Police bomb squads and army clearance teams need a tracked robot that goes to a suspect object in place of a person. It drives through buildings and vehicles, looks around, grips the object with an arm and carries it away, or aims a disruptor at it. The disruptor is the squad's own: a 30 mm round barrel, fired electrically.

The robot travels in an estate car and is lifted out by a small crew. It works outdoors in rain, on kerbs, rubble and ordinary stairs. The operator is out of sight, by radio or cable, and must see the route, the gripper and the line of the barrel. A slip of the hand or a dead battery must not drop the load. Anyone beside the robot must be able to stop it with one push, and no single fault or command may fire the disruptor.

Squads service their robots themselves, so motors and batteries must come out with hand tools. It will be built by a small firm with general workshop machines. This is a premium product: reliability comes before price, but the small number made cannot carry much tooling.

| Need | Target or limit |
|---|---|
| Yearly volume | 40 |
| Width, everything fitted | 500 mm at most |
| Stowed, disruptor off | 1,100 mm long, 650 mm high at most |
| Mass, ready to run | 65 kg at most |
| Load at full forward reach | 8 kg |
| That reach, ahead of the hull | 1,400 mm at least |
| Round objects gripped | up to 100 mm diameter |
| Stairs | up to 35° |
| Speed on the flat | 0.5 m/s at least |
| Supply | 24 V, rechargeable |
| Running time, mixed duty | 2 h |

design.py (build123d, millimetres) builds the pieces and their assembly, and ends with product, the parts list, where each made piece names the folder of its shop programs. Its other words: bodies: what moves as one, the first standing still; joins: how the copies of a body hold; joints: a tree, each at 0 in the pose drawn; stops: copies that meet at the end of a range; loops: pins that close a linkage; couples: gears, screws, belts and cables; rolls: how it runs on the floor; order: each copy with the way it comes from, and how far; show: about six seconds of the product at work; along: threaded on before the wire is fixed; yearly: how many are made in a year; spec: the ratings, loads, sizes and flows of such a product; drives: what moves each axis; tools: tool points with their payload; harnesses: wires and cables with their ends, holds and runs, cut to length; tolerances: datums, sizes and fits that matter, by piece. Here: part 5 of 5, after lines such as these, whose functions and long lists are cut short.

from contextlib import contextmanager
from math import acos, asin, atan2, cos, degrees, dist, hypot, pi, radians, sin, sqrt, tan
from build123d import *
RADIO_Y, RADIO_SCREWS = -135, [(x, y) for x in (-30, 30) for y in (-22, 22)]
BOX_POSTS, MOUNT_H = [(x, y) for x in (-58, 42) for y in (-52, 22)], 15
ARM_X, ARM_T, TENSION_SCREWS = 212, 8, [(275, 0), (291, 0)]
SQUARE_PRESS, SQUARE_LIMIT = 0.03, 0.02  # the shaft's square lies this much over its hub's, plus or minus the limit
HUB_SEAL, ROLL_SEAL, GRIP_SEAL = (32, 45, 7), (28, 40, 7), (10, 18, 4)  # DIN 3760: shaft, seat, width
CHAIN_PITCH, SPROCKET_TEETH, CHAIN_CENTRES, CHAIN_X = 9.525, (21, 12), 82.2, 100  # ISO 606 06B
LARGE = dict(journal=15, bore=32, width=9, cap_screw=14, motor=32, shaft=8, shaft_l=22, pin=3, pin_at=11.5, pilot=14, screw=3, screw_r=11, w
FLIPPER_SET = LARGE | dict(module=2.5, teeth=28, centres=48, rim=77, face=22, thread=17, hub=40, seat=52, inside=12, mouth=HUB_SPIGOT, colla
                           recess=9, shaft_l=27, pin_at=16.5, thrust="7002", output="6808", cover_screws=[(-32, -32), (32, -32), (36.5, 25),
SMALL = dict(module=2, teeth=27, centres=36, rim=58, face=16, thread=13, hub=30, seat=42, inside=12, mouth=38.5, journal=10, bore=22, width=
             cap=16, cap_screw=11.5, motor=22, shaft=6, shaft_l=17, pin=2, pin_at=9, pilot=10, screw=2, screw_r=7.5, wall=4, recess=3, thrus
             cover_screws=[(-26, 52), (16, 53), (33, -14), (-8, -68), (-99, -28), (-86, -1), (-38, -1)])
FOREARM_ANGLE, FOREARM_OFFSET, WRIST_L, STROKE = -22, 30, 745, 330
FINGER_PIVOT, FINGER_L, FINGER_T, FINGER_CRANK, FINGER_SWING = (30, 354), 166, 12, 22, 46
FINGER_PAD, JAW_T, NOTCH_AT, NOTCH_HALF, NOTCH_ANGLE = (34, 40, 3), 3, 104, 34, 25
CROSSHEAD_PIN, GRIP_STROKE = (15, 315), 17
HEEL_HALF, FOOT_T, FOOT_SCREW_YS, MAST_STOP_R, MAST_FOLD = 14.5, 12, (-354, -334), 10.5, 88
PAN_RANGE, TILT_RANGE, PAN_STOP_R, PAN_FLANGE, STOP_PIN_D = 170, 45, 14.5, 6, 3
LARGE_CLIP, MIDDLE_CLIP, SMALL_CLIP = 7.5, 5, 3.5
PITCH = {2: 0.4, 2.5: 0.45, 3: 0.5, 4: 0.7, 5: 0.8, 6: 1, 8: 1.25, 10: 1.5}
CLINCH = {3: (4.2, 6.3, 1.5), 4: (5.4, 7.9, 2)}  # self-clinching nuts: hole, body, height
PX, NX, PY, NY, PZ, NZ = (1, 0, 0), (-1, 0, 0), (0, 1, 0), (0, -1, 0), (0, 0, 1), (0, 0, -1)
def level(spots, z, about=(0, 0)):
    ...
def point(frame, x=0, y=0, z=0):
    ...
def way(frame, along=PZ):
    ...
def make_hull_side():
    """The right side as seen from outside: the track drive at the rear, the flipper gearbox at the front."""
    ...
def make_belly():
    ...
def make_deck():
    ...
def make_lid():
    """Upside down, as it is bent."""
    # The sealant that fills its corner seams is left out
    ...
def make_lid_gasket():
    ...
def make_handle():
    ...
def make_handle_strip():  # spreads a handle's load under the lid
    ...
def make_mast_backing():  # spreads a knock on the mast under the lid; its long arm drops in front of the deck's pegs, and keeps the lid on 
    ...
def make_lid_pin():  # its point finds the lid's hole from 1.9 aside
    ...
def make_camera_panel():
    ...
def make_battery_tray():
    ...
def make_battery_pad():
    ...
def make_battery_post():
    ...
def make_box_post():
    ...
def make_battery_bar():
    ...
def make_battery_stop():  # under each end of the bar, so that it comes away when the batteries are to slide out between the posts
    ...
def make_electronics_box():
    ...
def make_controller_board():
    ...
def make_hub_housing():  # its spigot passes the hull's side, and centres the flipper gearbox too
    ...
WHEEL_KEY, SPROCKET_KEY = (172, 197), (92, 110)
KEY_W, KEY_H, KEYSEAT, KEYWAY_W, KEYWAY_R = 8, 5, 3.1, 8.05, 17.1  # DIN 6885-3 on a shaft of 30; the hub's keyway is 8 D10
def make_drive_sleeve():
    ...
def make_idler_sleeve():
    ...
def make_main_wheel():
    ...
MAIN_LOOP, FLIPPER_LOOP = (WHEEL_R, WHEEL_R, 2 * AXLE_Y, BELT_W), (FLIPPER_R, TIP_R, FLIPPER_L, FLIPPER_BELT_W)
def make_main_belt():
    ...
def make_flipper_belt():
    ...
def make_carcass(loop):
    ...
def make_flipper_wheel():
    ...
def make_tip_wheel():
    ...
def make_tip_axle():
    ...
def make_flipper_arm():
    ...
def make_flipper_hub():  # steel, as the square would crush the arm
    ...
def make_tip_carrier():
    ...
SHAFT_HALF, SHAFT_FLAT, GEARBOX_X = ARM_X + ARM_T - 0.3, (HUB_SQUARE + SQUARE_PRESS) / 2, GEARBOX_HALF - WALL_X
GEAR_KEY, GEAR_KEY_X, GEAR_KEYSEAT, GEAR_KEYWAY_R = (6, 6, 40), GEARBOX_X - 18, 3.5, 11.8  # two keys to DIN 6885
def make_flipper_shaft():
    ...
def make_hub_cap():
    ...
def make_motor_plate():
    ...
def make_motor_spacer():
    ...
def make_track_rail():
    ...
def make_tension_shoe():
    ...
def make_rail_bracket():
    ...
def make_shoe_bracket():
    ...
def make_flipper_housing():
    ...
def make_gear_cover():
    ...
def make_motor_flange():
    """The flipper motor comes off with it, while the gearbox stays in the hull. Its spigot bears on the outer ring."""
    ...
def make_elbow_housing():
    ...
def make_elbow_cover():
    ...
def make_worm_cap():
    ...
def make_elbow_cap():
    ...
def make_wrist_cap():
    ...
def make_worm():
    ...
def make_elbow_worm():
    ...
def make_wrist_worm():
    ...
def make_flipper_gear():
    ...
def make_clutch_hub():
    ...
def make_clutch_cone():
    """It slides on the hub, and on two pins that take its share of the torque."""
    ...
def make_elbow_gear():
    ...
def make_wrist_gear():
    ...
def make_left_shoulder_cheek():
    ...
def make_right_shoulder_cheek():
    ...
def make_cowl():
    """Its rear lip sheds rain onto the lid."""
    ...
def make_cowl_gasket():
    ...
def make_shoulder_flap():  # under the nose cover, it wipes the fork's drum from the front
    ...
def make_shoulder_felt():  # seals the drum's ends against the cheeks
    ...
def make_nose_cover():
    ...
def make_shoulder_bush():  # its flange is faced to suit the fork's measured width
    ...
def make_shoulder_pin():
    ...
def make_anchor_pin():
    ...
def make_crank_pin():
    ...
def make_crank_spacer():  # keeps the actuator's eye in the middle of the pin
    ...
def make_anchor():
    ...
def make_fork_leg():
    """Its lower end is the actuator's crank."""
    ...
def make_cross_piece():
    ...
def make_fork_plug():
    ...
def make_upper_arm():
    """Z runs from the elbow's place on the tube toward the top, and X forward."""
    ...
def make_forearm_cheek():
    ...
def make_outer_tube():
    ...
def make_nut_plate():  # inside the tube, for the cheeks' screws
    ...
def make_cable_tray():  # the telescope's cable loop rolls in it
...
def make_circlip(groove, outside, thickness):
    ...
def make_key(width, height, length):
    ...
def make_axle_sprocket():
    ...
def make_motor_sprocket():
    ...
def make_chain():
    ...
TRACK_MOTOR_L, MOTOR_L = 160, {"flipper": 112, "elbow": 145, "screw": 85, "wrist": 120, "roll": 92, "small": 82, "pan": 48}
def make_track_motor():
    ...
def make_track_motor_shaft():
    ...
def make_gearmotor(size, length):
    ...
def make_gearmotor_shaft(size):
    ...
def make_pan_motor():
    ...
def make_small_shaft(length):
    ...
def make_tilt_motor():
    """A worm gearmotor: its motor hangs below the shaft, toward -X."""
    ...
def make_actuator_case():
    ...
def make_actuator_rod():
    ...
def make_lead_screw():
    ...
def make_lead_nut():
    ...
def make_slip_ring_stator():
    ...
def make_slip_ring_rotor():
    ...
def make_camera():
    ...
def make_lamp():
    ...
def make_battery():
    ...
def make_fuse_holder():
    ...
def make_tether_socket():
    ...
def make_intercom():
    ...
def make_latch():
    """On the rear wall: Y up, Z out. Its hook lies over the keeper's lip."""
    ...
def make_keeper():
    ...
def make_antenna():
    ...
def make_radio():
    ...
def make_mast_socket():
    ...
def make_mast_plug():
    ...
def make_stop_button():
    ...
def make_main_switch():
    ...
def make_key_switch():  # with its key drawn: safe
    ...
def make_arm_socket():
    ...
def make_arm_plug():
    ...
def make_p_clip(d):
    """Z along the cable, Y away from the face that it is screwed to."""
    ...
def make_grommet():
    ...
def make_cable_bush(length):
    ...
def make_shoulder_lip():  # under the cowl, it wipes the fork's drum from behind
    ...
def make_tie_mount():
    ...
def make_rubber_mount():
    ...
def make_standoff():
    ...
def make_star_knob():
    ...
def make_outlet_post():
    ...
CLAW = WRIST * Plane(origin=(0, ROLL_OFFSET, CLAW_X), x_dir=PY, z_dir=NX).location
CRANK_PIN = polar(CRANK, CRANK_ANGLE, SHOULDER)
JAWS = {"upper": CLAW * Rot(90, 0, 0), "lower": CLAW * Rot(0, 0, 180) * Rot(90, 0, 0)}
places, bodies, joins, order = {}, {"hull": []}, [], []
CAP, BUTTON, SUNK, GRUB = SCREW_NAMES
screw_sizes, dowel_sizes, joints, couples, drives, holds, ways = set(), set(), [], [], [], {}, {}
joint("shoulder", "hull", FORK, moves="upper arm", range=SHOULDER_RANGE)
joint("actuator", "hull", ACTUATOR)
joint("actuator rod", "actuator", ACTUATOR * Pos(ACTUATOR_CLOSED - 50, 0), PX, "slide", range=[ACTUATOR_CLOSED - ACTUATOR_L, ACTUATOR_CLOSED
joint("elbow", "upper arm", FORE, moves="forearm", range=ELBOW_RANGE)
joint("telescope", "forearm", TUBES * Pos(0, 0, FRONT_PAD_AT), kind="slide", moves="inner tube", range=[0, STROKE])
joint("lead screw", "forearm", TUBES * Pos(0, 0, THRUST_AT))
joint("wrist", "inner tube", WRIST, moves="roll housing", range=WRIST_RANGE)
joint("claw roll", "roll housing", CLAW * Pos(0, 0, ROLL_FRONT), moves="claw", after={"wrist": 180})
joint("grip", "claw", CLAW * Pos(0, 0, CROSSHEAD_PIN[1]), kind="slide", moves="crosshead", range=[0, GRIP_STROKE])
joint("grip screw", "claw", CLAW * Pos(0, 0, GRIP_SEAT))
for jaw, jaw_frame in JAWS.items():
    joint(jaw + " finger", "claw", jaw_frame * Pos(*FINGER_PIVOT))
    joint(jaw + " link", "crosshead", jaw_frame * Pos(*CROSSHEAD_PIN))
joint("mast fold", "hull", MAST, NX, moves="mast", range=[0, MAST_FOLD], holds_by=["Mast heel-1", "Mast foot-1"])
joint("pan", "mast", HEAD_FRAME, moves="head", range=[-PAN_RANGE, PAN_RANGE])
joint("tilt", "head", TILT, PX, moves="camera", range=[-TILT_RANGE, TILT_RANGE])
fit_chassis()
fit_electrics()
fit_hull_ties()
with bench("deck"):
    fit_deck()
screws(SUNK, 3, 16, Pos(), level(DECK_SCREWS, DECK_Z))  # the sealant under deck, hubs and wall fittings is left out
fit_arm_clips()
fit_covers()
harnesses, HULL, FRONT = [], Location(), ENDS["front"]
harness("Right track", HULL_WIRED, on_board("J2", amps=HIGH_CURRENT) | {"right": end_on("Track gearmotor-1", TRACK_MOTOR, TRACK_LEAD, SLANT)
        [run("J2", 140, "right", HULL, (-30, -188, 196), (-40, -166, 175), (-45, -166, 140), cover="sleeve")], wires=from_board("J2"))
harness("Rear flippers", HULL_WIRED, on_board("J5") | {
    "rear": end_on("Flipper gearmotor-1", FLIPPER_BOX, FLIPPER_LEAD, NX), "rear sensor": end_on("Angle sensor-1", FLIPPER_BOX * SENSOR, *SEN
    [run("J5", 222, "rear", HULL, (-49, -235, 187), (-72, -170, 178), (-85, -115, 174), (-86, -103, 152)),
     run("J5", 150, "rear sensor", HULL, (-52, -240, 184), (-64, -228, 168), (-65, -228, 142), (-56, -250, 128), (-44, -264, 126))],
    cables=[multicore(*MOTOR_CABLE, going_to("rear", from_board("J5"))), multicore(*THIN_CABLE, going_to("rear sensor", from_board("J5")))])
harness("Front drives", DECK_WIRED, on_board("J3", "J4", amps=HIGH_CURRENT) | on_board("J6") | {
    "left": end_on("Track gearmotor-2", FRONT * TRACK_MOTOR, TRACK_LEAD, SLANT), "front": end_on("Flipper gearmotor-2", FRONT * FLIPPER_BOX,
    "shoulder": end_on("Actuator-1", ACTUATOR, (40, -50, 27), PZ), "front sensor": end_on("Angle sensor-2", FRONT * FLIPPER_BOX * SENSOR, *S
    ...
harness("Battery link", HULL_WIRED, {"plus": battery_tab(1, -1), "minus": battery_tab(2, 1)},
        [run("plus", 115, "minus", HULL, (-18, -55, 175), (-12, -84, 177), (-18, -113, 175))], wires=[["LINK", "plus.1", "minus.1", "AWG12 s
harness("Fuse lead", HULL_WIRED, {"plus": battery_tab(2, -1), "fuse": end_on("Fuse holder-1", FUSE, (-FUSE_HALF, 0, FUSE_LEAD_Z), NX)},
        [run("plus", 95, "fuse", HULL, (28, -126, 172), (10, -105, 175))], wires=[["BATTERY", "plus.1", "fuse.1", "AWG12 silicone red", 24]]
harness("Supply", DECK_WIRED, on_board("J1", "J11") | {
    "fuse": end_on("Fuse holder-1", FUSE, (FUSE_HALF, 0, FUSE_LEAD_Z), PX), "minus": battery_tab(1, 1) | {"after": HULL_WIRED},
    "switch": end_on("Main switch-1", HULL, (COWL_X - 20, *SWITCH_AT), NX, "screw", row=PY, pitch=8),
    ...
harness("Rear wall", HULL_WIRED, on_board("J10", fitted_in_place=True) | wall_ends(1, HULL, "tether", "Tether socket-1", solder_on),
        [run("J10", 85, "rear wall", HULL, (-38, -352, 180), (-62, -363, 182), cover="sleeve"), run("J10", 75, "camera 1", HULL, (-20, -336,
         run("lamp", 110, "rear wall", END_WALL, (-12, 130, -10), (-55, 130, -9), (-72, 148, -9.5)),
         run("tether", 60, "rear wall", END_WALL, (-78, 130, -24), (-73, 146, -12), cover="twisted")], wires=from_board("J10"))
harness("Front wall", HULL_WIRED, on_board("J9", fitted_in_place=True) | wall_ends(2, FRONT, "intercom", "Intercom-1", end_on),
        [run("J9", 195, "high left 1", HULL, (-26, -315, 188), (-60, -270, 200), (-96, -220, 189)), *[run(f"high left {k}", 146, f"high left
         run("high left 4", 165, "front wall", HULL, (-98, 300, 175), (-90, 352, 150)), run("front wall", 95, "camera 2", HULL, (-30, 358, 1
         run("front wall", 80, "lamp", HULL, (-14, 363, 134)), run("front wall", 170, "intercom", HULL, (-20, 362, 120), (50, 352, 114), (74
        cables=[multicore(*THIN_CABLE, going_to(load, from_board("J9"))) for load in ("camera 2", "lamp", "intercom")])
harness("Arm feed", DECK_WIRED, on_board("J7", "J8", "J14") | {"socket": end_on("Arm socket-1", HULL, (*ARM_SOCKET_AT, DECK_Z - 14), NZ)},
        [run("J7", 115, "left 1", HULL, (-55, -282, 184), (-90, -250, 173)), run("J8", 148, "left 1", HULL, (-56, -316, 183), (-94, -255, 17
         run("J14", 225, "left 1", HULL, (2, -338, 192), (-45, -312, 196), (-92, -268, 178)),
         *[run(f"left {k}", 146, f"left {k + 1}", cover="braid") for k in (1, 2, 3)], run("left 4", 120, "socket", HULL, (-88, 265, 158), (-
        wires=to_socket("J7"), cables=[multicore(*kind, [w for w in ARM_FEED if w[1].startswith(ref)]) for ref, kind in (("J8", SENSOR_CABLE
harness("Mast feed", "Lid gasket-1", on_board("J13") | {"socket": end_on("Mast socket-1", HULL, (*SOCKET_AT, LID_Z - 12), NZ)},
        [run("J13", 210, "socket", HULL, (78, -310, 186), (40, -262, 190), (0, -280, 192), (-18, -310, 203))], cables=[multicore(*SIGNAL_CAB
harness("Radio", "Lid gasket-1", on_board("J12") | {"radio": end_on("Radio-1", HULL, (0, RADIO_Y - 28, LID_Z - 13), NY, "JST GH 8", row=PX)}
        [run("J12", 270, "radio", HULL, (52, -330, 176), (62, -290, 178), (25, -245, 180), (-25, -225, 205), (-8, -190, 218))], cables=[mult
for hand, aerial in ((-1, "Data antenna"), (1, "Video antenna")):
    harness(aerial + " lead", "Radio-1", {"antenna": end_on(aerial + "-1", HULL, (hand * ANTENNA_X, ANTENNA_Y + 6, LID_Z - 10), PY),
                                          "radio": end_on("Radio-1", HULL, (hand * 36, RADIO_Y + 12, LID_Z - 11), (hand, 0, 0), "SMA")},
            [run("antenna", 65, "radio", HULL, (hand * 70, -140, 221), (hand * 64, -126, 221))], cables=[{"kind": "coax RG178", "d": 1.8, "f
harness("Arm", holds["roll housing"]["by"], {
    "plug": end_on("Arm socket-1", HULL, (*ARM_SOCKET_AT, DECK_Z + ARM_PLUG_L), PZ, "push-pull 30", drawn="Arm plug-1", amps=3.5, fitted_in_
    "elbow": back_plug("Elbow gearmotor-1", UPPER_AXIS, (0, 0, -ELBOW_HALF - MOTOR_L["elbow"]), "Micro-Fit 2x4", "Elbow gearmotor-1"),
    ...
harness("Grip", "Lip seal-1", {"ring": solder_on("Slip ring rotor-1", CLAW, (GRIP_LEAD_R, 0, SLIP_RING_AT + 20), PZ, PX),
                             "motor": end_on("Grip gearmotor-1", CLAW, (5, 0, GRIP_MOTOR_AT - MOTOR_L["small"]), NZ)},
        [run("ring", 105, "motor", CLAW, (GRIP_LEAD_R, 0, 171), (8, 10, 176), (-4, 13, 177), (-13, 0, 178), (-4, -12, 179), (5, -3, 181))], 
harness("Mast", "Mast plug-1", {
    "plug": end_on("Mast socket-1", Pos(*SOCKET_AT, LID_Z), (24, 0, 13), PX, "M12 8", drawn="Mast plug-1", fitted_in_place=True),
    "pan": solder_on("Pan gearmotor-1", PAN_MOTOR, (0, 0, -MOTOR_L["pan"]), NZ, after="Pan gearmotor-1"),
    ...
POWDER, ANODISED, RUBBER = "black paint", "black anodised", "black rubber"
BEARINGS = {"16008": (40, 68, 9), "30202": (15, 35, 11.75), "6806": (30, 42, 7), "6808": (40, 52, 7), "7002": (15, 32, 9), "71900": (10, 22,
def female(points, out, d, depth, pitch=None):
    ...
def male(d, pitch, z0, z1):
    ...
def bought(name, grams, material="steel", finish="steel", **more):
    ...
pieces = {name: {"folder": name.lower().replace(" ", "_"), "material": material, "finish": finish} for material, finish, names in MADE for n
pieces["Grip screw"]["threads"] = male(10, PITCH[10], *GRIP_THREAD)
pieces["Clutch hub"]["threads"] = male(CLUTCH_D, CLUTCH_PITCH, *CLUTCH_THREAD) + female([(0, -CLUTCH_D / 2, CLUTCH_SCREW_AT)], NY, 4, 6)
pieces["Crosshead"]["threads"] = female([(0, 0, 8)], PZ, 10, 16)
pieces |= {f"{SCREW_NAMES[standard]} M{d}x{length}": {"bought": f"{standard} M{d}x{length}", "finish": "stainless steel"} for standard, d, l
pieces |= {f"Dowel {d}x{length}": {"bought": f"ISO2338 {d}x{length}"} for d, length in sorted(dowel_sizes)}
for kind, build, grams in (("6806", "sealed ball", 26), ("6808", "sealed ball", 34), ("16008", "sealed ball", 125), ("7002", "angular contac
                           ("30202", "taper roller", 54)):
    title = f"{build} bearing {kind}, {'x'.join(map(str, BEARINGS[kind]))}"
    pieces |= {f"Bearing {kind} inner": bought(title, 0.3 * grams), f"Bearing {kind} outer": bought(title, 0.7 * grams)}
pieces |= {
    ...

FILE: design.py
    "Spring pin 8x30": bought("heavy coiled spring pin ISO8748 8x30", 9, "spring steel", "zinc steel"),
    "Spring pin 6x20": bought("heavy coiled spring pin ISO8748 6x20", 3.3, "spring steel", "zinc steel"),
    "Main carcass": bought("endless woven aramid band 58x1, 1633 long, dipped for rubber", 105, "fabric", "black fabric"),
    "Flipper carcass": bought("endless woven aramid band 28x1, 1076 long, dipped for rubber", 33, "fabric", "black fabric"),
    "Hub seal": bought("shaft seal 32x45x7 NBR", 10, "rubber NBR", RUBBER),
    "Lip seal": bought("shaft seal 28x40x7 NBR", 8, "rubber NBR", RUBBER),
    "Grip seal": bought("shaft seal 10x18x4 NBR", 1.5, "rubber NBR", RUBBER),
    "Shaft bush": bought("flanged wrapped bush 18x20x17, PTFE lined", 10, "bronze", "bronze"),
    "Circlip 30": bought("circlip DIN471 30x1.5", 3, "stainless spring steel", "stainless steel", flexible=True),
    "Circlip 13": bought("circlip DIN471 13x1", 0.6, "spring steel", "blackened steel", flexible=True),
    "Washer M6": {"bought": "ISO7089 M6"},
    "Wheel key": bought("parallel key DIN6885-3 A 8x5x25", 7),
    "Sprocket key": bought("parallel key DIN6885-3 A 8x5x18", 5),
    "Gear key": bought("parallel key DIN6885 A 6x6x40", 11),
    "Axle sprocket": bought("sprocket 06B-1, 21 teeth, bore 30 with keyway 8 to DIN6885-3", 190),
    "Motor sprocket": bought("sprocket 06B-1, 12 teeth, bore 12 with keyway", 70, threads=female([(0, 13, CHAIN_X - 9)], PY, 5, 6.5)),
    "Chain": bought("roller chain 06B-1, 34 links", 130, finish="blackened steel"),
    "Battery": bought("sealed lead-acid battery 12 V 10 Ah", 3200, "ABS", "dark grey plastic"),
    "Fuse holder": bought("blade fuse holder with leads and adhesive foot, fuse 32 V 30 A", 15, "PA6", "black plastic"),
    "Shoulder lip": bought("self-adhesive rubber lip profile, cut to 87", 7, "rubber EPDM", RUBBER),
    "Tube cap": bought("ribbed tube insert 45x45", 8, "LDPE", "black plastic"),
    "Insert": {"bought": "INSERT M4x4"},
    **{f"Clinch nut M{d}": {"bought": f"CLINCH M{d}"} for d in CLINCH},
    "Camera": bought("bullet camera 19 mm 12 V 1 W IP67", 25, "aluminium", POWDER),
    "Claw camera": bought("bullet camera 19 mm 12 V 1.5 W IP67 with two white LEDs", 26, "aluminium", POWDER),
    "Lamp": bought("LED lamp 24 V 2 W IP67", 10, "PC", "white plastic"),
    "Tether socket": bought("flange socket 7 pins IP67, shell 14, for tether and charger", 25, "aluminium", POWDER),
    "Intercom": bought("speaker 1 W with microphone, flanged, IP67", 25, "ABS", "black plastic"),
    "Latch": bought("adjustable over-centre draw latch with keeper", 45, "stainless steel", "stainless steel"),
    "Keeper": bought("adjustable over-centre draw latch with keeper", 5, "stainless steel", "stainless steel"),
    "Data antenna": bought("stub antenna 900 MHz, M12 stud", 70, "ASA", "black plastic", threads=male(12, 1, 0, -11)),
    "Video antenna": bought("stub antenna 2.4 GHz, M12 stud", 70, "ASA", "black plastic", threads=male(12, 1, 0, -11)),
    "Radio": bought("data, audio and video radio module 12 V 6 W", 130, "aluminium", "aluminium", threads=female(level(RADIO_SCREWS, 0), PZ, 3, 7)),
    "Mast socket": bought("M12 panel socket 8 pins", 15, "brass", "nickel", threads=male(12, 1, 0, -12) + male(12, 1, 2, 9)),
    "Mast plug": bought("M12 angled plug 8 pins", 20, "brass", "black plastic", threads=female([(0, 0, 2)], NZ, 12, 7.5, 1)),
    "Stop button": bought("stop button 16 mm, latching, 24 V 3 A", 15, "PA6", "#7a2420 plastic", threads=male(16, 1, 0, -12)),
    "Main switch": bought("main switch 24 V 40 A, M20", 40, "PA6", "black plastic", threads=male(20, 1.5, 0, -10)),
    "Key switch": bought("key switch 24 V 4 A IP67, M20, key free only when off", 35, "zinc", POWDER, threads=male(20, 1.5, 0, -10)),
    "Outlet post": bought("insulated binding post M6, 24 V 10 A", 10, "brass", "nickel", threads=male(6, 1, 0, -14)),
    "Nut M12": {"bought": "ISO4035 M12x1"},
    "Nut M16": {"bought": "ISO4035 M16x1"},
    "Arm socket": bought("sealed push-pull panel socket 30 pins 3.5 A, M20", 35, "brass", POWDER, threads=male(20, 1.5, 0, -14)),
    "Arm plug": bought("sealed push-pull plug 30 pins 3.5 A", 45, "brass", POWDER),
    "Grommet": bought("rubber grommet 3.8 for hole 6", 0.2, "rubber EPDM", RUBBER),
    **{f"Cable bush {length}": bought(f"rubber push-in grommet 3.8x{length}", 0.04 * length, "rubber EPDM", RUBBER) for length in (5, 12)},
    "Tie mount": bought("adhesive cable tie mount 19x19", 1, "PA6", "black plastic"),
    **{f"P-clip {d}": bought(f"cable P-clip {d}", 0.4, "PA6", "black plastic") for d in (SMALL_CLIP, MIDDLE_CLIP, LARGE_CLIP)},
    "Rubber mount": bought("rubber bobbin mount 15x15 M4", 7, "rubber NR", RUBBER, threads=male(4, PITCH[4], 0, -9) + female([(0, 0, MOUNT_H)], PZ, 4, 6)),
    "Standoff": {"bought": "STANDOFF M3x10"},
    "Star knob": bought("star knob 36 with stud M8x40", 35, "PA6", "black plastic", threads=male(8, PITCH[8], -29.2, -40)),
}


if __name__ == "__main__":
    belly = make_belly()
    clinch_nut_m4 = make_clinch_nut(4)
    hull_side = make_hull_side()
    hub_housing = make_hub_housing()
    hub_seal = make_lip_seal(*HUB_SEAL)
    lip_seal = make_lip_seal(*ROLL_SEAL)
    grip_seal = make_lip_seal(*GRIP_SEAL)
    drive_sleeve = make_drive_sleeve()
    shaft_bush = make_flange_bush()
    sprocket_key = make_key(KEY_W, KEY_H, SPROCKET_KEY[1] - SPROCKET_KEY[0])
    axle_sprocket = make_axle_sprocket()
    motor_spacer = make_motor_spacer()
    motor_plate = make_motor_plate()
    track_gearmotor = make_track_motor()
    track_gearmotor_shaft = make_track_motor_shaft()
    motor_sprocket = make_motor_sprocket()
    washer_m6 = make_washer()
    chain = make_chain()
    flipper_housing = make_flipper_housing()
    flipper_gearmotor = make_gearmotor(LARGE, MOTOR_L["flipper"])
    flipper_gearmotor_shaft = make_gearmotor_shaft(FLIPPER_SET)
    worm_part = make_worm()
    bearing_7002_inner = make_inner_ring(*BEARINGS["7002"])
    bearing_7002_outer = make_outer_ring(*BEARINGS["7002"])
    worm_cap = make_worm_cap()
    flipper_gear = make_flipper_gear()
    clutch_hub = make_clutch_hub()
    clutch_cone = make_clutch_cone()
    disc_spring = make_disc_spring()
    clutch_nut = make_clutch_nut()
    motor_flange = make_motor_flange()
    sensor_post = make_sensor_post()
    angle_sensor = make_angle_sensor()
    angle_sensor_rotor = make_angle_sensor_rotor()
    bearing_6808_inner = make_inner_ring(*BEARINGS["6808"])
    bearing_6808_outer = make_outer_ring(*BEARINGS["6808"])
    gear_cover_part = make_gear_cover()
    flipper_shaft = make_flipper_shaft()
    gear_key = make_key(*GEAR_KEY)
    idler_sleeve = make_idler_sleeve()
    rail_bracket = make_rail_bracket()
    track_rail = make_track_rail()
    shoe_bracket = make_shoe_bracket()
    tension_shoe = make_tension_shoe()
    wheel_key = make_key(KEY_W, KEY_H, WHEEL_KEY[1] - WHEEL_KEY[0])
    main_wheel = make_main_wheel()
    circlip_30 = make_circlip(28.6, 36, 1.5)
    main_belt = make_main_belt()
    main_carcass = make_carcass(MAIN_LOOP)
    flipper_wheel = make_flipper_wheel()
    tip_carrier = make_tip_carrier()
    tip_wheel = make_tip_wheel()
    tip_axle = make_tip_axle()
    flipper_arm = make_flipper_arm()
    flipper_hub = make_flipper_hub()
    hub_cap = make_hub_cap()
    flipper_belt = make_flipper_belt()
    flipper_carcass = make_carcass(FLIPPER_LOOP)
    box_post = make_box_post()
    rubber_mount = make_rubber_mount()
    electronics_box = make_electronics_box()
    standoff = make_standoff()
    controller_board = make_controller_board()
    grommet_part = make_grommet()
    camera_panel = make_camera_panel()
    camera = make_camera()
    lamp = make_lamp()
    tether_socket = make_tether_socket()
    intercom = make_intercom()
    battery_tray = make_battery_tray()
    battery_post = make_battery_post()
    battery_pad = make_battery_pad()
    battery = make_battery()
    battery_bar = make_battery_bar()
    battery_stop = make_battery_stop()
    fuse_holder = make_fuse_holder()
    tie_mount_part = make_tie_mount()
    deck = make_deck()
    anchor = make_anchor()
    actuator = make_actuator_case()
    actuator_rod = make_actuator_rod()
    anchor_pin = make_anchor_pin()
    circlip_13 = make_circlip(12.4, 16.5, 1)
    upper_arm = make_upper_arm()
    elbow_housing = make_elbow_housing()
    elbow_gearmotor = make_gearmotor(LARGE, MOTOR_L["elbow"])
    elbow_gearmotor_shaft = make_gearmotor_shaft(LARGE)
    elbow_gear = make_elbow_gear()
    elbow_worm = make_elbow_worm()
    elbow_cap = make_elbow_cap()
    elbow_cover = make_elbow_cover()
    bearing_30202_inner = make_inner_ring(*BEARINGS["30202"])
    bearing_30202_outer = make_outer_ring(*BEARINGS["30202"])
    bearing_16008_inner = make_inner_ring(*BEARINGS["16008"])
    bearing_16008_outer = make_outer_ring(*BEARINGS["16008"])
    spring_pin_8x30 = make_spring_pin(8, 30)
    spring_pin_6x20 = make_spring_pin(6, 20)
    fork_plug = make_fork_plug()
    fork_leg = make_fork_leg()
    cross_piece = make_cross_piece()
    outer_tube = make_outer_tube()
    clinch_nut_m3 = make_clinch_nut(3)
    front_pad = make_front_pad()
    front_shim = make_front_shim()
    insert = make_insert()
    inner_tube = make_inner_tube()
    thrust_block = make_thrust_block()
    telescope_gearmotor = make_gearmotor(LARGE, MOTOR_L["screw"])
    telescope_gearmotor_shaft = make_gearmotor_shaft(LARGE)
    screw_spindle = make_screw_spindle()
    thrust_cap = make_thrust_cap()
    lead_screw = make_lead_screw()
    lead_nut = make_lead_nut()
    rear_shim = make_rear_shim()
    rear_pad = make_rear_pad()
    nut_plate = make_nut_plate()
    tube_cap = make_tube_cap()
    collar = make_collar()
    wiper = make_wiper()
    outlet_box = make_outlet_box()
    cable_bush_12 = make_cable_bush(12)
    outlet_post = make_outlet_post()
    tool_saddle = make_tool_saddle()
    tool_clamp = make_tool_clamp()
    tool_guide = make_tool_guide()
    tool_plate = make_tool_plate()
    cable_tray = make_cable_tray()
    wrist_housing = make_wrist_housing()
    wrist_gearmotor = make_gearmotor(SMALL, MOTOR_L["wrist"])
    wrist_gearmotor_shaft = make_gearmotor_shaft(SMALL)
    wrist_worm = make_wrist_worm()
    bearing_71900_inner = make_inner_ring(*BEARINGS["71900"])
    bearing_71900_outer = make_outer_ring(*BEARINGS["71900"])
    wrist_cap = make_wrist_cap()
    wrist_gear = make_wrist_gear()
    bearing_6806_inner = make_inner_ring(*BEARINGS["6806"])
    bearing_6806_outer = make_outer_ring(*BEARINGS["6806"])
    wrist_cover = make_wrist_cover()
    forearm_cheek = make_forearm_cheek()
    roll_housing = make_roll_housing()
    roll_gearmotor = make_gearmotor(LARGE, MOTOR_L["roll"])
    roll_gearmotor_shaft = make_gearmotor_shaft(LARGE)
    roll_spindle = make_roll_spindle()
    roll_nose = make_roll_nose()
    cable_bush_5 = make_cable_bush(5)
    slip_ring_stator = make_slip_ring_stator()
    slip_ring_rotor = make_slip_ring_rotor()
    palm = make_palm()
    grip_gearmotor = make_gearmotor(SMALL, MOTOR_L["small"])
    grip_gearmotor_shaft = make_gearmotor_shaft(SMALL)
    grip_screw = make_grip_screw()
    palm_cap = make_palm_cap()
    crosshead = make_crosshead()
    finger_link = make_finger_link()
    finger = make_finger()
    finger_bush = make_finger_bush()
    finger_pad = make_finger_pad()
    jaw_part = make_jaw()
    palm_plate = make_palm_plate()
    grip_tube = make_grip_tube()
    roll_cover = make_roll_cover()
    camera_arm = make_camera_arm()
    claw_camera = make_camera()
    crank_pin = make_crank_pin()
    crank_spacer = make_crank_spacer()
    lid_pin = make_lid_pin()
    left_shoulder_cheek = make_left_shoulder_cheek()
    shoulder_bush = make_shoulder_bush()
    shoulder_felt = make_shoulder_felt()
    right_shoulder_cheek = make_right_shoulder_cheek()
    shoulder_pin = make_shoulder_pin()
    arm_socket = make_arm_socket()
    main_switch = make_main_switch()
    key_switch = make_key_switch()
    nose_cover = make_nose_cover()
    shoulder_flap = make_shoulder_flap()
    arm_plug = make_arm_plug()
    p_clip_7_5 = make_p_clip(LARGE_CLIP)
    p_clip_5 = make_p_clip(MIDDLE_CLIP)
    p_clip_3_5 = make_p_clip(SMALL_CLIP)
    cowl = make_cowl()
    cowl_gasket = make_cowl_gasket()
    shoulder_lip = make_shoulder_lip()
    stop_button = make_stop_button()
    nut_m16 = make_thin_nut(16, 24)
    lid_gasket = make_lid_gasket()
    lid = make_lid()
    handle = make_handle()
    handle_strip = make_handle_strip()
    data_antenna = make_antenna()
    nut_m12 = make_thin_nut(12, 18)
    video_antenna = make_antenna()
    mast_socket = make_mast_socket()
    radio = make_radio()
    mast_foot = make_mast_foot()
    mast_backing = make_mast_backing()
    mast_heel = make_mast_heel()
    mast_tube = make_mast_tube()
    pan_socket = make_pan_socket()
    neck = make_neck()
    pan_gearmotor = make_pan_motor()
    pan_gearmotor_shaft = make_small_shaft(10.5)
    camera_head = make_camera_head()
    window = make_window()
    camera_cradle = make_camera_cradle()
    tilt_gearmotor = make_tilt_motor()
    tilt_gearmotor_shaft = make_small_shaft(6)
    star_knob = make_star_knob()
    mast_plug = make_mast_plug()
    latch = make_latch()
    keeper = make_keeper()
    rain_cover = make_rain_cover()
    button_screw_m3x5 = make_screw(BUTTON, 3, 5)
    button_screw_m3x6 = make_screw(BUTTON, 3, 6)
    button_screw_m3x8 = make_screw(BUTTON, 3, 8)
    button_screw_m4x10 = make_screw(BUTTON, 4, 10)
    button_screw_m4x12 = make_screw(BUTTON, 4, 12)
    button_screw_m4x16 = make_screw(BUTTON, 4, 16)
    button_screw_m4x6 = make_screw(BUTTON, 4, 6)
    button_screw_m4x8 = make_screw(BUTTON, 4, 8)
    button_screw_m5x12 = make_screw(BUTTON, 5, 12)
    button_screw_m5x16 = make_screw(BUTTON, 5, 16)
    button_screw_m6x12 = make_screw(BUTTON, 6, 12)
    button_screw_m6x16 = make_screw(BUTTON, 6, 16)
    button_screw_m6x20 = make_screw(BUTTON, 6, 20)
    button_screw_m6x25 = make_screw(BUTTON, 6, 25)
    cap_screw_m2_5x6 = make_screw(CAP, 2.5, 6)
    cap_screw_m2x8 = make_screw(CAP, 2, 8)
    cap_screw_m3x10 = make_screw(CAP, 3, 10)
    cap_screw_m3x35 = make_screw(CAP, 3, 35)
    cap_screw_m4x12 = make_screw(CAP, 4, 12)
    cap_screw_m4x20 = make_screw(CAP, 4, 20)
    cap_screw_m5x10 = make_screw(CAP, 5, 10)
    cap_screw_m5x16 = make_screw(CAP, 5, 16)
    cap_screw_m5x20 = make_screw(CAP, 5, 20)
    cap_screw_m5x30 = make_screw(CAP, 5, 30)
    cap_screw_m6x20 = make_screw(CAP, 6, 20)
    cap_screw_m6x40 = make_screw(CAP, 6, 40)
    dowel_3x14 = make_dowel(3, 14)
    dowel_3x8 = make_dowel(3, 8)
    dowel_4x12 = make_dowel(4, 12)
    dowel_4x20 = make_dowel(4, 20)
    dowel_5x14 = make_dowel(5, 14)
    dowel_5x20 = make_dowel(5, 20)
    dowel_5x28 = make_dowel(5, 28)
    dowel_6x14 = make_dowel(6, 14)
    dowel_6x16 = make_dowel(6, 16)
    dowel_6x28 = make_dowel(6, 28)
    dowel_8x36 = make_dowel(8, 36)
    set_screw_m3x12 = make_screw(GRUB, 3, 12)
    set_screw_m3x4 = make_screw(GRUB, 3, 4)
    set_screw_m3x6 = make_screw(GRUB, 3, 6)
    set_screw_m4x10 = make_screw(GRUB, 4, 10)
    set_screw_m4x5 = make_screw(GRUB, 4, 5)
    set_screw_m5x5 = make_screw(GRUB, 5, 5)
    set_screw_m5x6 = make_screw(GRUB, 5, 6)
    set_screw_m6x10 = make_screw(GRUB, 6, 10)
    sunk_screw_m3x10 = make_screw(SUNK, 3, 10)
    sunk_screw_m3x12 = make_screw(SUNK, 3, 12)
    sunk_screw_m3x16 = make_screw(SUNK, 3, 16)
    sunk_screw_m4x12 = make_screw(SUNK, 4, 12)
    sunk_screw_m4x8 = make_screw(SUNK, 4, 8)
    sunk_screw_m5x16 = make_screw(SUNK, 5, 16)
    sunk_screw_m5x20 = make_screw(SUNK, 5, 20)
    assembly = Compound(children=[
        places["Belly"][0] * belly,  # Belly-1
        *[place * clinch_nut_m4 for place in places["Clinch nut M4"]],  # Clinch nut M4
        *[place * hull_side for place in places["Hull side"]],  # Hull side
        *[place * hub_housing for place in places["Hub housing"]],  # Hub housing
        *[place * bearing_6806_inner for place in places["Bearing 6806 inner"]],  # Bearing 6806 inner
        *[place * bearing_6806_outer for place in places["Bearing 6806 outer"]],  # Bearing 6806 outer
        *[place * hub_seal for place in places["Hub seal"]],  # Hub seal
        *[place * drive_sleeve for place in places["Drive sleeve"]],  # Drive sleeve
        *[place * shaft_bush for place in places["Shaft bush"]],  # Shaft bush
        *[place * sprocket_key for place in places["Sprocket key"]],  # Sprocket key
        *[place * cap_screw_m5x10 for place in places["Cap screw M5x10"]],  # Cap screw M5x10
        *[place * axle_sprocket for place in places["Axle sprocket"]],  # Axle sprocket
        *[place * circlip_30 for place in places["Circlip 30"]],  # Circlip 30
        *[place * motor_spacer for place in places["Motor spacer"]],  # Motor spacer
        *[place * motor_plate for place in places["Motor plate"]],  # Motor plate
        *[place * track_gearmotor for place in places["Track gearmotor"]],  # Track gearmotor

        *[place * track_gearmotor_shaft for place in places["Track gearmotor shaft"]],  # Track gearmotor shaft
        *[place * button_screw_m5x12 for place in places["Button screw M5x12"]],  # Button screw M5x12
        *[place * motor_sprocket for place in places["Motor sprocket"]],  # Motor sprocket
        *[place * set_screw_m5x6 for place in places["Set screw M5x6"]],  # Set screw M5x6
        *[place * washer_m6 for place in places["Washer M6"]],  # Washer M6
        *[place * cap_screw_m6x40 for place in places["Cap screw M6x40"]],  # Cap screw M6x40
        *[place * chain for place in places["Chain"]],  # Chain
        *[place * flipper_housing for place in places["Flipper housing"]],  # Flipper housing
        *[place * motor_flange for place in places["Motor flange"]],  # Motor flange
        *[place * flipper_gearmotor for place in places["Flipper gearmotor"]],  # Flipper gearmotor
        *[place * flipper_gearmotor_shaft for place in places["Flipper gearmotor shaft"]],  # Flipper gearmotor shaft
        *[place * cap_screw_m3x10 for place in places["Cap screw M3x10"]],  # Cap screw M3x10
        *[place * cap_screw_m4x12 for place in places["Cap screw M4x12"]],  # Cap screw M4x12
        *[place * worm_part for place in places["Worm"]],  # Worm
        *[place * bearing_7002_inner for place in places["Bearing 7002 inner"]],  # Bearing 7002 inner
        *[place * bearing_7002_outer for place in places["Bearing 7002 outer"]],  # Bearing 7002 outer
        *[place * worm_cap for place in places["Worm cap"]],  # Worm cap
        *[place * button_screw_m4x12 for place in places["Button screw M4x12"]],  # Button screw M4x12
        *[place * flipper_gear for place in places["Flipper gear"]],  # Flipper gear
        *[place * clutch_hub for place in places["Clutch hub"]],  # Clutch hub
        *[place * dowel_5x14 for place in places["Dowel 5x14"]],  # Dowel 5x14
        *[place * clutch_cone for place in places["Clutch cone"]],  # Clutch cone
        *[place * bearing_6808_inner for place in places["Bearing 6808 inner"]],  # Bearing 6808 inner
        *[place * bearing_6808_outer for place in places["Bearing 6808 outer"]],  # Bearing 6808 outer
        *[place * gear_cover_part for place in places["Gear cover"]],  # Gear cover
        *[place * sunk_screw_m3x10 for place in places["Sunk screw M3x10"]],  # Sunk screw M3x10
        *[place * disc_spring for place in places["Disc spring"]],  # Disc spring
        *[place * clutch_nut for place in places["Clutch nut"]],  # Clutch nut
        *[place * sensor_post for place in places["Sensor post"]],  # Sensor post
        *[place * angle_sensor for place in places["Angle sensor"]],  # Angle sensor
        *[place * angle_sensor_rotor for place in places["Angle sensor rotor"]],  # Angle sensor rotor
        *[place * button_screw_m3x8 for place in places["Button screw M3x8"]],  # Button screw M3x8
        *[place * flipper_shaft for place in places["Flipper shaft"]],  # Flipper shaft
        *[place * gear_key for place in places["Gear key"]],  # Gear key
        *[place * set_screw_m4x5 for place in places["Set screw M4x5"]],  # Set screw M4x5
        *[place * set_screw_m3x4 for place in places["Set screw M3x4"]],  # Set screw M3x4
        *[place * idler_sleeve for place in places["Idler sleeve"]],  # Idler sleeve
        *[place * button_screw_m5x16 for place in places["Button screw M5x16"]],  # Button screw M5x16
        *[place * rail_bracket for place in places["Rail bracket"]],  # Rail bracket
        *[place * button_screw_m6x12 for place in places["Button screw M6x12"]],  # Button screw M6x12
        *[place * track_rail for place in places["Track rail"]],  # Track rail
        *[place * cap_screw_m5x16 for place in places["Cap screw M5x16"]],  # Cap screw M5x16
        *[place * shoe_bracket for place in places["Shoe bracket"]],  # Shoe bracket
        *[place * tension_shoe for place in places["Tension shoe"]],  # Tension shoe
        *[place * wheel_key for place in places["Wheel key"]],  # Wheel key
        *[place * main_wheel for place in places["Main wheel"]],  # Main wheel
        *[place * main_carcass for place in places["Main carcass"]],  # Main carcass
        *[place * main_belt for place in places["Main belt"]],  # Main belt
        *[place * flipper_wheel for place in places["Flipper wheel"]],  # Flipper wheel
        *[place * cap_screw_m5x30 for place in places["Cap screw M5x30"]],  # Cap screw M5x30
        *[place * tip_carrier for place in places["Tip carrier"]],  # Tip carrier
        *[place * dowel_6x14 for place in places["Dowel 6x14"]],  # Dowel 6x14
        *[place * tip_wheel for place in places["Tip wheel"]],  # Tip wheel
        *[place * tip_axle for place in places["Tip axle"]],  # Tip axle
        *[place * button_screw_m6x20 for place in places["Button screw M6x20"]],  # Button screw M6x20
        *[place * flipper_arm for place in places["Flipper arm"]],  # Flipper arm
        *[place * button_screw_m6x16 for place in places["Button screw M6x16"]],  # Button screw M6x16
        *[place * flipper_hub for place in places["Flipper hub"]],  # Flipper hub
        *[place * sunk_screw_m4x12 for place in places["Sunk screw M4x12"]],  # Sunk screw M4x12
        *[place * hub_cap for place in places["Hub cap"]],  # Hub cap
        *[place * sunk_screw_m5x16 for place in places["Sunk screw M5x16"]],  # Sunk screw M5x16
        *[place * flipper_carcass for place in places["Flipper carcass"]],  # Flipper carcass
        *[place * flipper_belt for place in places["Flipper belt"]],  # Flipper belt
        *[place * box_post for place in places["Box post"]],  # Box post
        *[place * rubber_mount for place in places["Rubber mount"]],  # Rubber mount
        places["Electronics box"][0] * electronics_box,  # Electronics box-1
        *[place * standoff for place in places["Standoff"]],  # Standoff
        *[place * button_screw_m4x6 for place in places["Button screw M4x6"]],  # Button screw M4x6
        places["Controller board"][0] * controller_board,  # Controller board-1
        *[place * button_screw_m3x6 for place in places["Button screw M3x6"]],  # Button screw M3x6
        *[place * grommet_part for place in places["Grommet"]],  # Grommet
        *[place * camera_panel for place in places["Camera panel"]],  # Camera panel
        *[place * button_screw_m4x16 for place in places["Button screw M4x16"]],  # Button screw M4x16
        *[place * camera for place in places["Camera"]],  # Camera
        *[place * lamp for place in places["Lamp"]],  # Lamp
        places["Tether socket"][0] * tether_socket,  # Tether socket-1
        places["Intercom"][0] * intercom,  # Intercom-1
        places["Battery tray"][0] * battery_tray,  # Battery tray-1
        *[place * battery_post for place in places["Battery post"]],  # Battery post
        places["Battery pad"][0] * battery_pad,  # Battery pad-1
        *[place * battery for place in places["Battery"]],  # Battery
        places["Battery bar"][0] * battery_bar,  # Battery bar-1
        *[place * battery_stop for place in places["Battery stop"]],  # Battery stop
        places["Fuse holder"][0] * fuse_holder,  # Fuse holder-1
        *[place * tie_mount_part for place in places["Tie mount"]],  # Tie mount
        places["Deck"][0] * deck,  # Deck-1
        places["Upper arm"][0] * upper_arm,  # Upper arm-1
        places["Elbow housing"][0] * elbow_housing,  # Elbow housing-1
        places["Elbow gearmotor"][0] * elbow_gearmotor,  # Elbow gearmotor-1
        places["Elbow gearmotor shaft"][0] * elbow_gearmotor_shaft,  # Elbow gearmotor shaft-1
        places["Elbow worm"][0] * elbow_worm,  # Elbow worm-1
        *[place * bearing_30202_inner for place in places["Bearing 30202 inner"]],  # Bearing 30202 inner
        *[place * bearing_30202_outer for place in places["Bearing 30202 outer"]],  # Bearing 30202 outer
        places["Elbow cap"][0] * elbow_cap,  # Elbow cap-1
        places["Elbow gear"][0] * elbow_gear,  # Elbow gear-1
        *[place * bearing_16008_inner for place in places["Bearing 16008 inner"]],  # Bearing 16008 inner
        *[place * bearing_16008_outer for place in places["Bearing 16008 outer"]],  # Bearing 16008 outer
        places["Elbow cover"][0] * elbow_cover,  # Elbow cover-1
        places["Fork plug"][0] * fork_plug,  # Fork plug-1
        *[place * fork_leg for place in places["Fork leg"]],  # Fork leg
        *[place * spring_pin_8x30 for place in places["Spring pin 8x30"]],  # Spring pin 8x30
        *[place * button_screw_m6x25 for place in places["Button screw M6x25"]],  # Button screw M6x25
        places["Cross piece"][0] * cross_piece,  # Cross piece-1
        *[place * sunk_screw_m5x20 for place in places["Sunk screw M5x20"]],  # Sunk screw M5x20
        places["Outer tube"][0] * outer_tube,  # Outer tube-1
        *[place * clinch_nut_m3 for place in places["Clinch nut M3"]],  # Clinch nut M3
        *[place * front_pad for place in places["Front pad"]],  # Front pad
        *[place * front_shim for place in places["Front shim"]],  # Front shim
        *[place * insert for place in places["Insert"]],  # Insert
        places["Inner tube"][0] * inner_tube,  # Inner tube-1
        places["Thrust block"][0] * thrust_block,  # Thrust block-1
        places["Telescope gearmotor"][0] * telescope_gearmotor,  # Telescope gearmotor-1
        places["Telescope gearmotor shaft"][0] * telescope_gearmotor_shaft,  # Telescope gearmotor shaft-1
        places["Screw spindle"][0] * screw_spindle,  # Screw spindle-1
        places["Thrust cap"][0] * thrust_cap,  # Thrust cap-1
        places["Lead screw"][0] * lead_screw,  # Lead screw-1
        places["Lead nut"][0] * lead_nut,  # Lead nut-1
        places["Dowel 3x14"][0] * dowel_3x14,  # Dowel 3x14-1
        *[place * rear_shim for place in places["Rear shim"]],  # Rear shim
        *[place * rear_pad for place in places["Rear pad"]],  # Rear pad
        *[place * button_screw_m4x8 for place in places["Button screw M4x8"]],  # Button screw M4x8
        *[place * nut_plate for place in places["Nut plate"]],  # Nut plate
        places["Tube cap"][0] * tube_cap,  # Tube cap-1
        places["Collar"][0] * collar,  # Collar-1
        places["Wiper"][0] * wiper,  # Wiper-1
        *[place * sunk_screw_m4x8 for place in places["Sunk screw M4x8"]],  # Sunk screw M4x8
        places["Outlet box"][0] * outlet_box,  # Outlet box-1
        places["Cable bush 12"][0] * cable_bush_12,  # Cable bush 12-1
        *[place * outlet_post for place in places["Outlet post"]],  # Outlet post
        *[place * cap_screw_m4x20 for place in places["Cap screw M4x20"]],  # Cap screw M4x20
        places["Tool saddle"][0] * tool_saddle,  # Tool saddle-1
        places["Tool clamp"][0] * tool_clamp,  # Tool clamp-1
        places["Tool guide"][0] * tool_guide,  # Tool guide-1
        *[place * tool_plate for place in places["Tool plate"]],  # Tool plate
        *[place * button_screw_m4x10 for place in places["Button screw M4x10"]],  # Button screw M4x10
        places["Cable tray"][0] * cable_tray,  # Cable tray-1
        *[place * button_screw_m3x5 for place in places["Button screw M3x5"]],  # Button screw M3x5
        places["Wrist housing"][0] * wrist_housing,  # Wrist housing-1
        places["Wrist gearmotor"][0] * wrist_gearmotor,  # Wrist gearmotor-1
        places["Wrist gearmotor shaft"][0] * wrist_gearmotor_shaft,  # Wrist gearmotor shaft-1
        *[place * cap_screw_m2x8 for place in places["Cap screw M2x8"]],  # Cap screw M2x8
        places["Wrist worm"][0] * wrist_worm,  # Wrist worm-1
        *[place * bearing_71900_inner for place in places["Bearing 71900 inner"]],  # Bearing 71900 inner
        *[place * bearing_71900_outer for place in places["Bearing 71900 outer"]],  # Bearing 71900 outer
        places["Wrist cap"][0] * wrist_cap,  # Wrist cap-1
        places["Wrist gear"][0] * wrist_gear,  # Wrist gear-1
        places["Wrist cover"][0] * wrist_cover,  # Wrist cover-1
        *[place * forearm_cheek for place in places["Forearm cheek"]],  # Forearm cheek
        *[place * spring_pin_6x20 for place in places["Spring pin 6x20"]],  # Spring pin 6x20
        places["Roll housing"][0] * roll_housing,  # Roll housing-1
        *[place * dowel_4x20 for place in places["Dowel 4x20"]],  # Dowel 4x20
        places["Roll gearmotor"][0] * roll_gearmotor,  # Roll gearmotor-1
        places["Roll gearmotor shaft"][0] * roll_gearmotor_shaft,  # Roll gearmotor shaft-1
        places["Roll spindle"][0] * roll_spindle,  # Roll spindle-1
        places["Roll nose"][0] * roll_nose,  # Roll nose-1
        *[place * cap_screw_m3x35 for place in places["Cap screw M3x35"]],  # Cap screw M3x35
        places["Cable bush 5"][0] * cable_bush_5,  # Cable bush 5-1
        places["Slip ring stator"][0] * slip_ring_stator,  # Slip ring stator-1
        places["Slip ring rotor"][0] * slip_ring_rotor,  # Slip ring rotor-1
        places["Lip seal"][0] * lip_seal,  # Lip seal-1
        places["Palm"][0] * palm,  # Palm-1
        places["Grip gearmotor"][0] * grip_gearmotor,  # Grip gearmotor-1
        places["Grip gearmotor shaft"][0] * grip_gearmotor_shaft,  # Grip gearmotor shaft-1
        places["Grip screw"][0] * grip_screw,  # Grip screw-1
        places["Palm cap"][0] * palm_cap,  # Palm cap-1
        *[place * sunk_screw_m3x12 for place in places["Sunk screw M3x12"]],  # Sunk screw M3x12
        places["Grip seal"][0] * grip_seal,  # Grip seal-1
        places["Crosshead"][0] * crosshead,  # Crosshead-1
        *[place * dowel_5x20 for place in places["Dowel 5x20"]],  # Dowel 5x20
        *[place * finger_link for place in places["Finger link"]],  # Finger link
        *[place * finger for place in places["Finger"]],  # Finger
        *[place * finger_bush for place in places["Finger bush"]],  # Finger bush
        *[place * jaw_part for place in places["Jaw"]],  # Jaw
        *[place * finger_pad for place in places["Finger pad"]],  # Finger pad
        *[place * palm_plate for place in places["Palm plate"]],  # Palm plate
        *[place * dowel_8x36 for place in places["Dowel 8x36"]],  # Dowel 8x36
        places["Grip tube"][0] * grip_tube,  # Grip tube-1
        places["Dowel 5x28"][0] * dowel_5x28,  # Dowel 5x28-1
        places["Roll cover"][0] * roll_cover,  # Roll cover-1
        places["Camera arm"][0] * camera_arm,  # Camera arm-1
        places["Claw camera"][0] * claw_camera,  # Claw camera-1
        *[place * cap_screw_m5x20 for place in places["Cap screw M5x20"]],  # Cap screw M5x20
        places["Anchor"][0] * anchor,  # Anchor-1
        places["Actuator"][0] * actuator,  # Actuator-1
        places["Actuator rod"][0] * actuator_rod,  # Actuator rod-1
        places["Anchor pin"][0] * anchor_pin,  # Anchor pin-1
        places["Circlip 13"][0] * circlip_13,  # Circlip 13-1
        *[place * crank_spacer for place in places["Crank spacer"]],  # Crank spacer
        places["Crank pin"][0] * crank_pin,  # Crank pin-1
        *[place * set_screw_m5x5 for place in places["Set screw M5x5"]],  # Set screw M5x5
        *[place * cap_screw_m6x20 for place in places["Cap screw M6x20"]],  # Cap screw M6x20
        places["Left shoulder cheek"][0] * left_shoulder_cheek,  # Left shoulder cheek-1
        *[place * shoulder_bush for place in places["Shoulder bush"]],  # Shoulder bush
        *[place * shoulder_felt for place in places["Shoulder felt"]],  # Shoulder felt
        *[place * lid_pin for place in places["Lid pin"]],  # Lid pin
        places["Right shoulder cheek"][0] * right_shoulder_cheek,  # Right shoulder cheek-1
        *[place * dowel_6x16 for place in places["Dowel 6x16"]],  # Dowel 6x16
        *[place * dowel_6x28 for place in places["Dowel 6x28"]],  # Dowel 6x28
        places["Shoulder pin"][0] * shoulder_pin,  # Shoulder pin-1
        places["Set screw M6x10"][0] * set_screw_m6x10,  # Set screw M6x10-1
        places["Arm socket"][0] * arm_socket,  # Arm socket-1
        places["Main switch"][0] * main_switch,  # Main switch-1
        places["Key switch"][0] * key_switch,  # Key switch-1
        places["Nose cover"][0] * nose_cover,  # Nose cover-1
        places["Shoulder flap"][0] * shoulder_flap,  # Shoulder flap-1
        *[place * sunk_screw_m3x16 for place in places["Sunk screw M3x16"]],  # Sunk screw M3x16
        places["Arm plug"][0] * arm_plug,  # Arm plug-1
        *[place * p_clip_7_5 for place in places["P-clip 7.5"]],  # P-clip 7.5
        *[place * p_clip_5 for place in places["P-clip 5"]],  # P-clip 5
        *[place * p_clip_3_5 for place in places["P-clip 3.5"]],  # P-clip 3.5
        places["Cowl"][0] * cowl,  # Cowl-1
        places["Cowl gasket"][0] * cowl_gasket,  # Cowl gasket-1
        places["Shoulder lip"][0] * shoulder_lip,  # Shoulder lip-1
        places["Stop button"][0] * stop_button,  # Stop button-1
        places["Nut M16"][0] * nut_m16,  # Nut M16-1
        places["Lid gasket"][0] * lid_gasket,  # Lid gasket-1
        places["Lid"][0] * lid,  # Lid-1
        *[place * handle for place in places["Handle"]],  # Handle
        *[place * handle_strip for place in places["Handle strip"]],  # Handle strip
        places["Data antenna"][0] * data_antenna,  # Data antenna-1
        *[place * nut_m12 for place in places["Nut M12"]],  # Nut M12
        places["Video antenna"][0] * video_antenna,  # Video antenna-1
        places["Mast socket"][0] * mast_socket,  # Mast socket-1
        places["Radio"][0] * radio,  # Radio-1
        places["Mast foot"][0] * mast_foot,  # Mast foot-1
        places["Mast backing"][0] * mast_backing,  # Mast backing-1
        places["Mast heel"][0] * mast_heel,  # Mast heel-1
        places["Dowel 4x12"][0] * dowel_4x12,  # Dowel 4x12-1
        places["Mast tube"][0] * mast_tube,  # Mast tube-1
        places["Pan socket"][0] * pan_socket,  # Pan socket-1
        places["Neck"][0] * neck,  # Neck-1
        *[place * dowel_3x8 for place in places["Dowel 3x8"]],  # Dowel 3x8
        places["Pan gearmotor"][0] * pan_gearmotor,  # Pan gearmotor-1
        places["Pan gearmotor shaft"][0] * pan_gearmotor_shaft,  # Pan gearmotor shaft-1
        places["Set screw M4x10"][0] * set_screw_m4x10,  # Set screw M4x10-1
        places["Camera head"][0] * camera_head,  # Camera head-1
        places["Camera cradle"][0] * camera_cradle,  # Camera cradle-1
        places["Tilt gearmotor"][0] * tilt_gearmotor,  # Tilt gearmotor-1
        places["Tilt gearmotor shaft"][0] * tilt_gearmotor_shaft,  # Tilt gearmotor shaft-1
        places["Set screw M3x6"][0] * set_screw_m3x6,  # Set screw M3x6-1
        places["Window"][0] * window,  # Window-1
        places["Set screw M3x12"][0] * set_screw_m3x12,  # Set screw M3x12-1
        places["Star knob"][0] * star_knob,  # Star knob-1
        places["Mast plug"][0] * mast_plug,  # Mast plug-1
        *[place * latch for place in places["Latch"]],  # Latch
        *[place * keeper for place in places["Keeper"]],  # Keeper
        places["Rain cover"][0] * rain_cover,  # Rain cover-1
        *[place * cap_screw_m2_5x6 for place in places["Cap screw M2.5x6"]],  # Cap screw M2.5x6
    ])

product = {
    "name": "Tracked bomb disposal robot",
    "yearly": 40,
    "pieces": pieces,
    "bodies": bodies,  # the lid, which comes off with its two latches opened, counts as hull
    "joins": joins,  # keys, spring pins, seals, wrapped bushes, clinch nuts and inserts grip by their fit class or knurl, and are drawn at their seat's size
    # From the absolute angles of flippers, shoulder, elbow and wrist, the controller keeps the flippers from striking each other and the claw off the hull,
    # and lets the arm reach far out only with the front flippers laid on the ground and the hull within 5 degrees of level, by a tilt sensor on its board.
    # It gives the telescope's last 30 mm only with the forearm 12 degrees or more below level, and the elbow's peak for one second at most
    "joints": joints,
    "couples": couples,
    "loops": [{"between": ["actuator rod", "upper arm"], "at": [0, *CRANK_PIN], "axis": PX},
              *[{"between": [jaw + " link", jaw + " finger"], "at": point(frame, *LINK_END), "axis": way(frame)} for jaw, frame in JAWS.items()]],
    "stops": [{"joint": "telescope", "at": 0, "between": ["Inner tube-1", "Thrust cap-1"]},
              {"joint": "telescope", "at": STROKE, "between": ["Lead nut-1", "Lead screw-1"]},
              {"joint": "grip", "at": 0, "between": ["Finger-1", "Finger-2"]},
              {"joint": "grip", "at": GRIP_STROKE, "between": ["Crosshead-1", "Palm plate-1"]},
              *[{"joint": "mast fold", "at": at, "between": ["Dowel 4x12-1", "Mast foot-1"]} for at in (0, MAST_FOLD)],
              *[{"joint": "pan", "at": k * PAN_RANGE, "between": ["Dowel 3x8-1", "Pan socket-1"]} for k in (-1, 1)],
              *[{"joint": "tilt", "at": k * TILT_RANGE, "between": ["Camera cradle-1", "Dowel 3x8-2"]} for k in (-1, 1)]],
    "drives": drives,
    "tools": [{"on": "Palm-1", "at": point(CLAW, z=FINGER_PIVOT[1] + NOTCH_AT), "payload_kg": 8}],
    "rolls": {"along": PY, "wheels": [["right track", "Main wheel-1"], ["left track", "Main wheel-3"]]},
    "tolerances": {"Flipper shaft": {"datums": [[-SHAFT_FLAT, 0, ARM_X], [0, -SHAFT_FLAT, ARM_X]],
                                     "features": [{"at": at, "place": SQUARE_LIMIT} for at in ([SHAFT_FLAT, 0, ARM_X], [0, SHAFT_FLAT, ARM_X])]}},  # across the flats; both ends are cut with one offset
    "order": order,
    "harnesses": harnesses,
    "show": [{"move": {"roll": 300, "pan": 60, "tilt": -20, "elbow": 35, "front flippers": -120}, "seconds": 1.5},
             {"move": {"wrist": 160, "shoulder": -25, "rear flippers": -110, "pan": 0}, "seconds": 1.5},
             {"move": {"telescope": 200, "elbow": 22, "claw roll": 90, "grip": GRIP_STROKE}, "seconds": 1.5},
             {"move": {"grip": 5}, "seconds": 0.6},
             {"move": {"telescope": 0, "elbow": 45, "shoulder": 22, "wrist": 120, "roll": 0, "tilt": 25}, "seconds": 1.8}],
    "spec": {"grams": 55000, "size": [447, None, None], "volts": 24, "run_hours": 2},
}
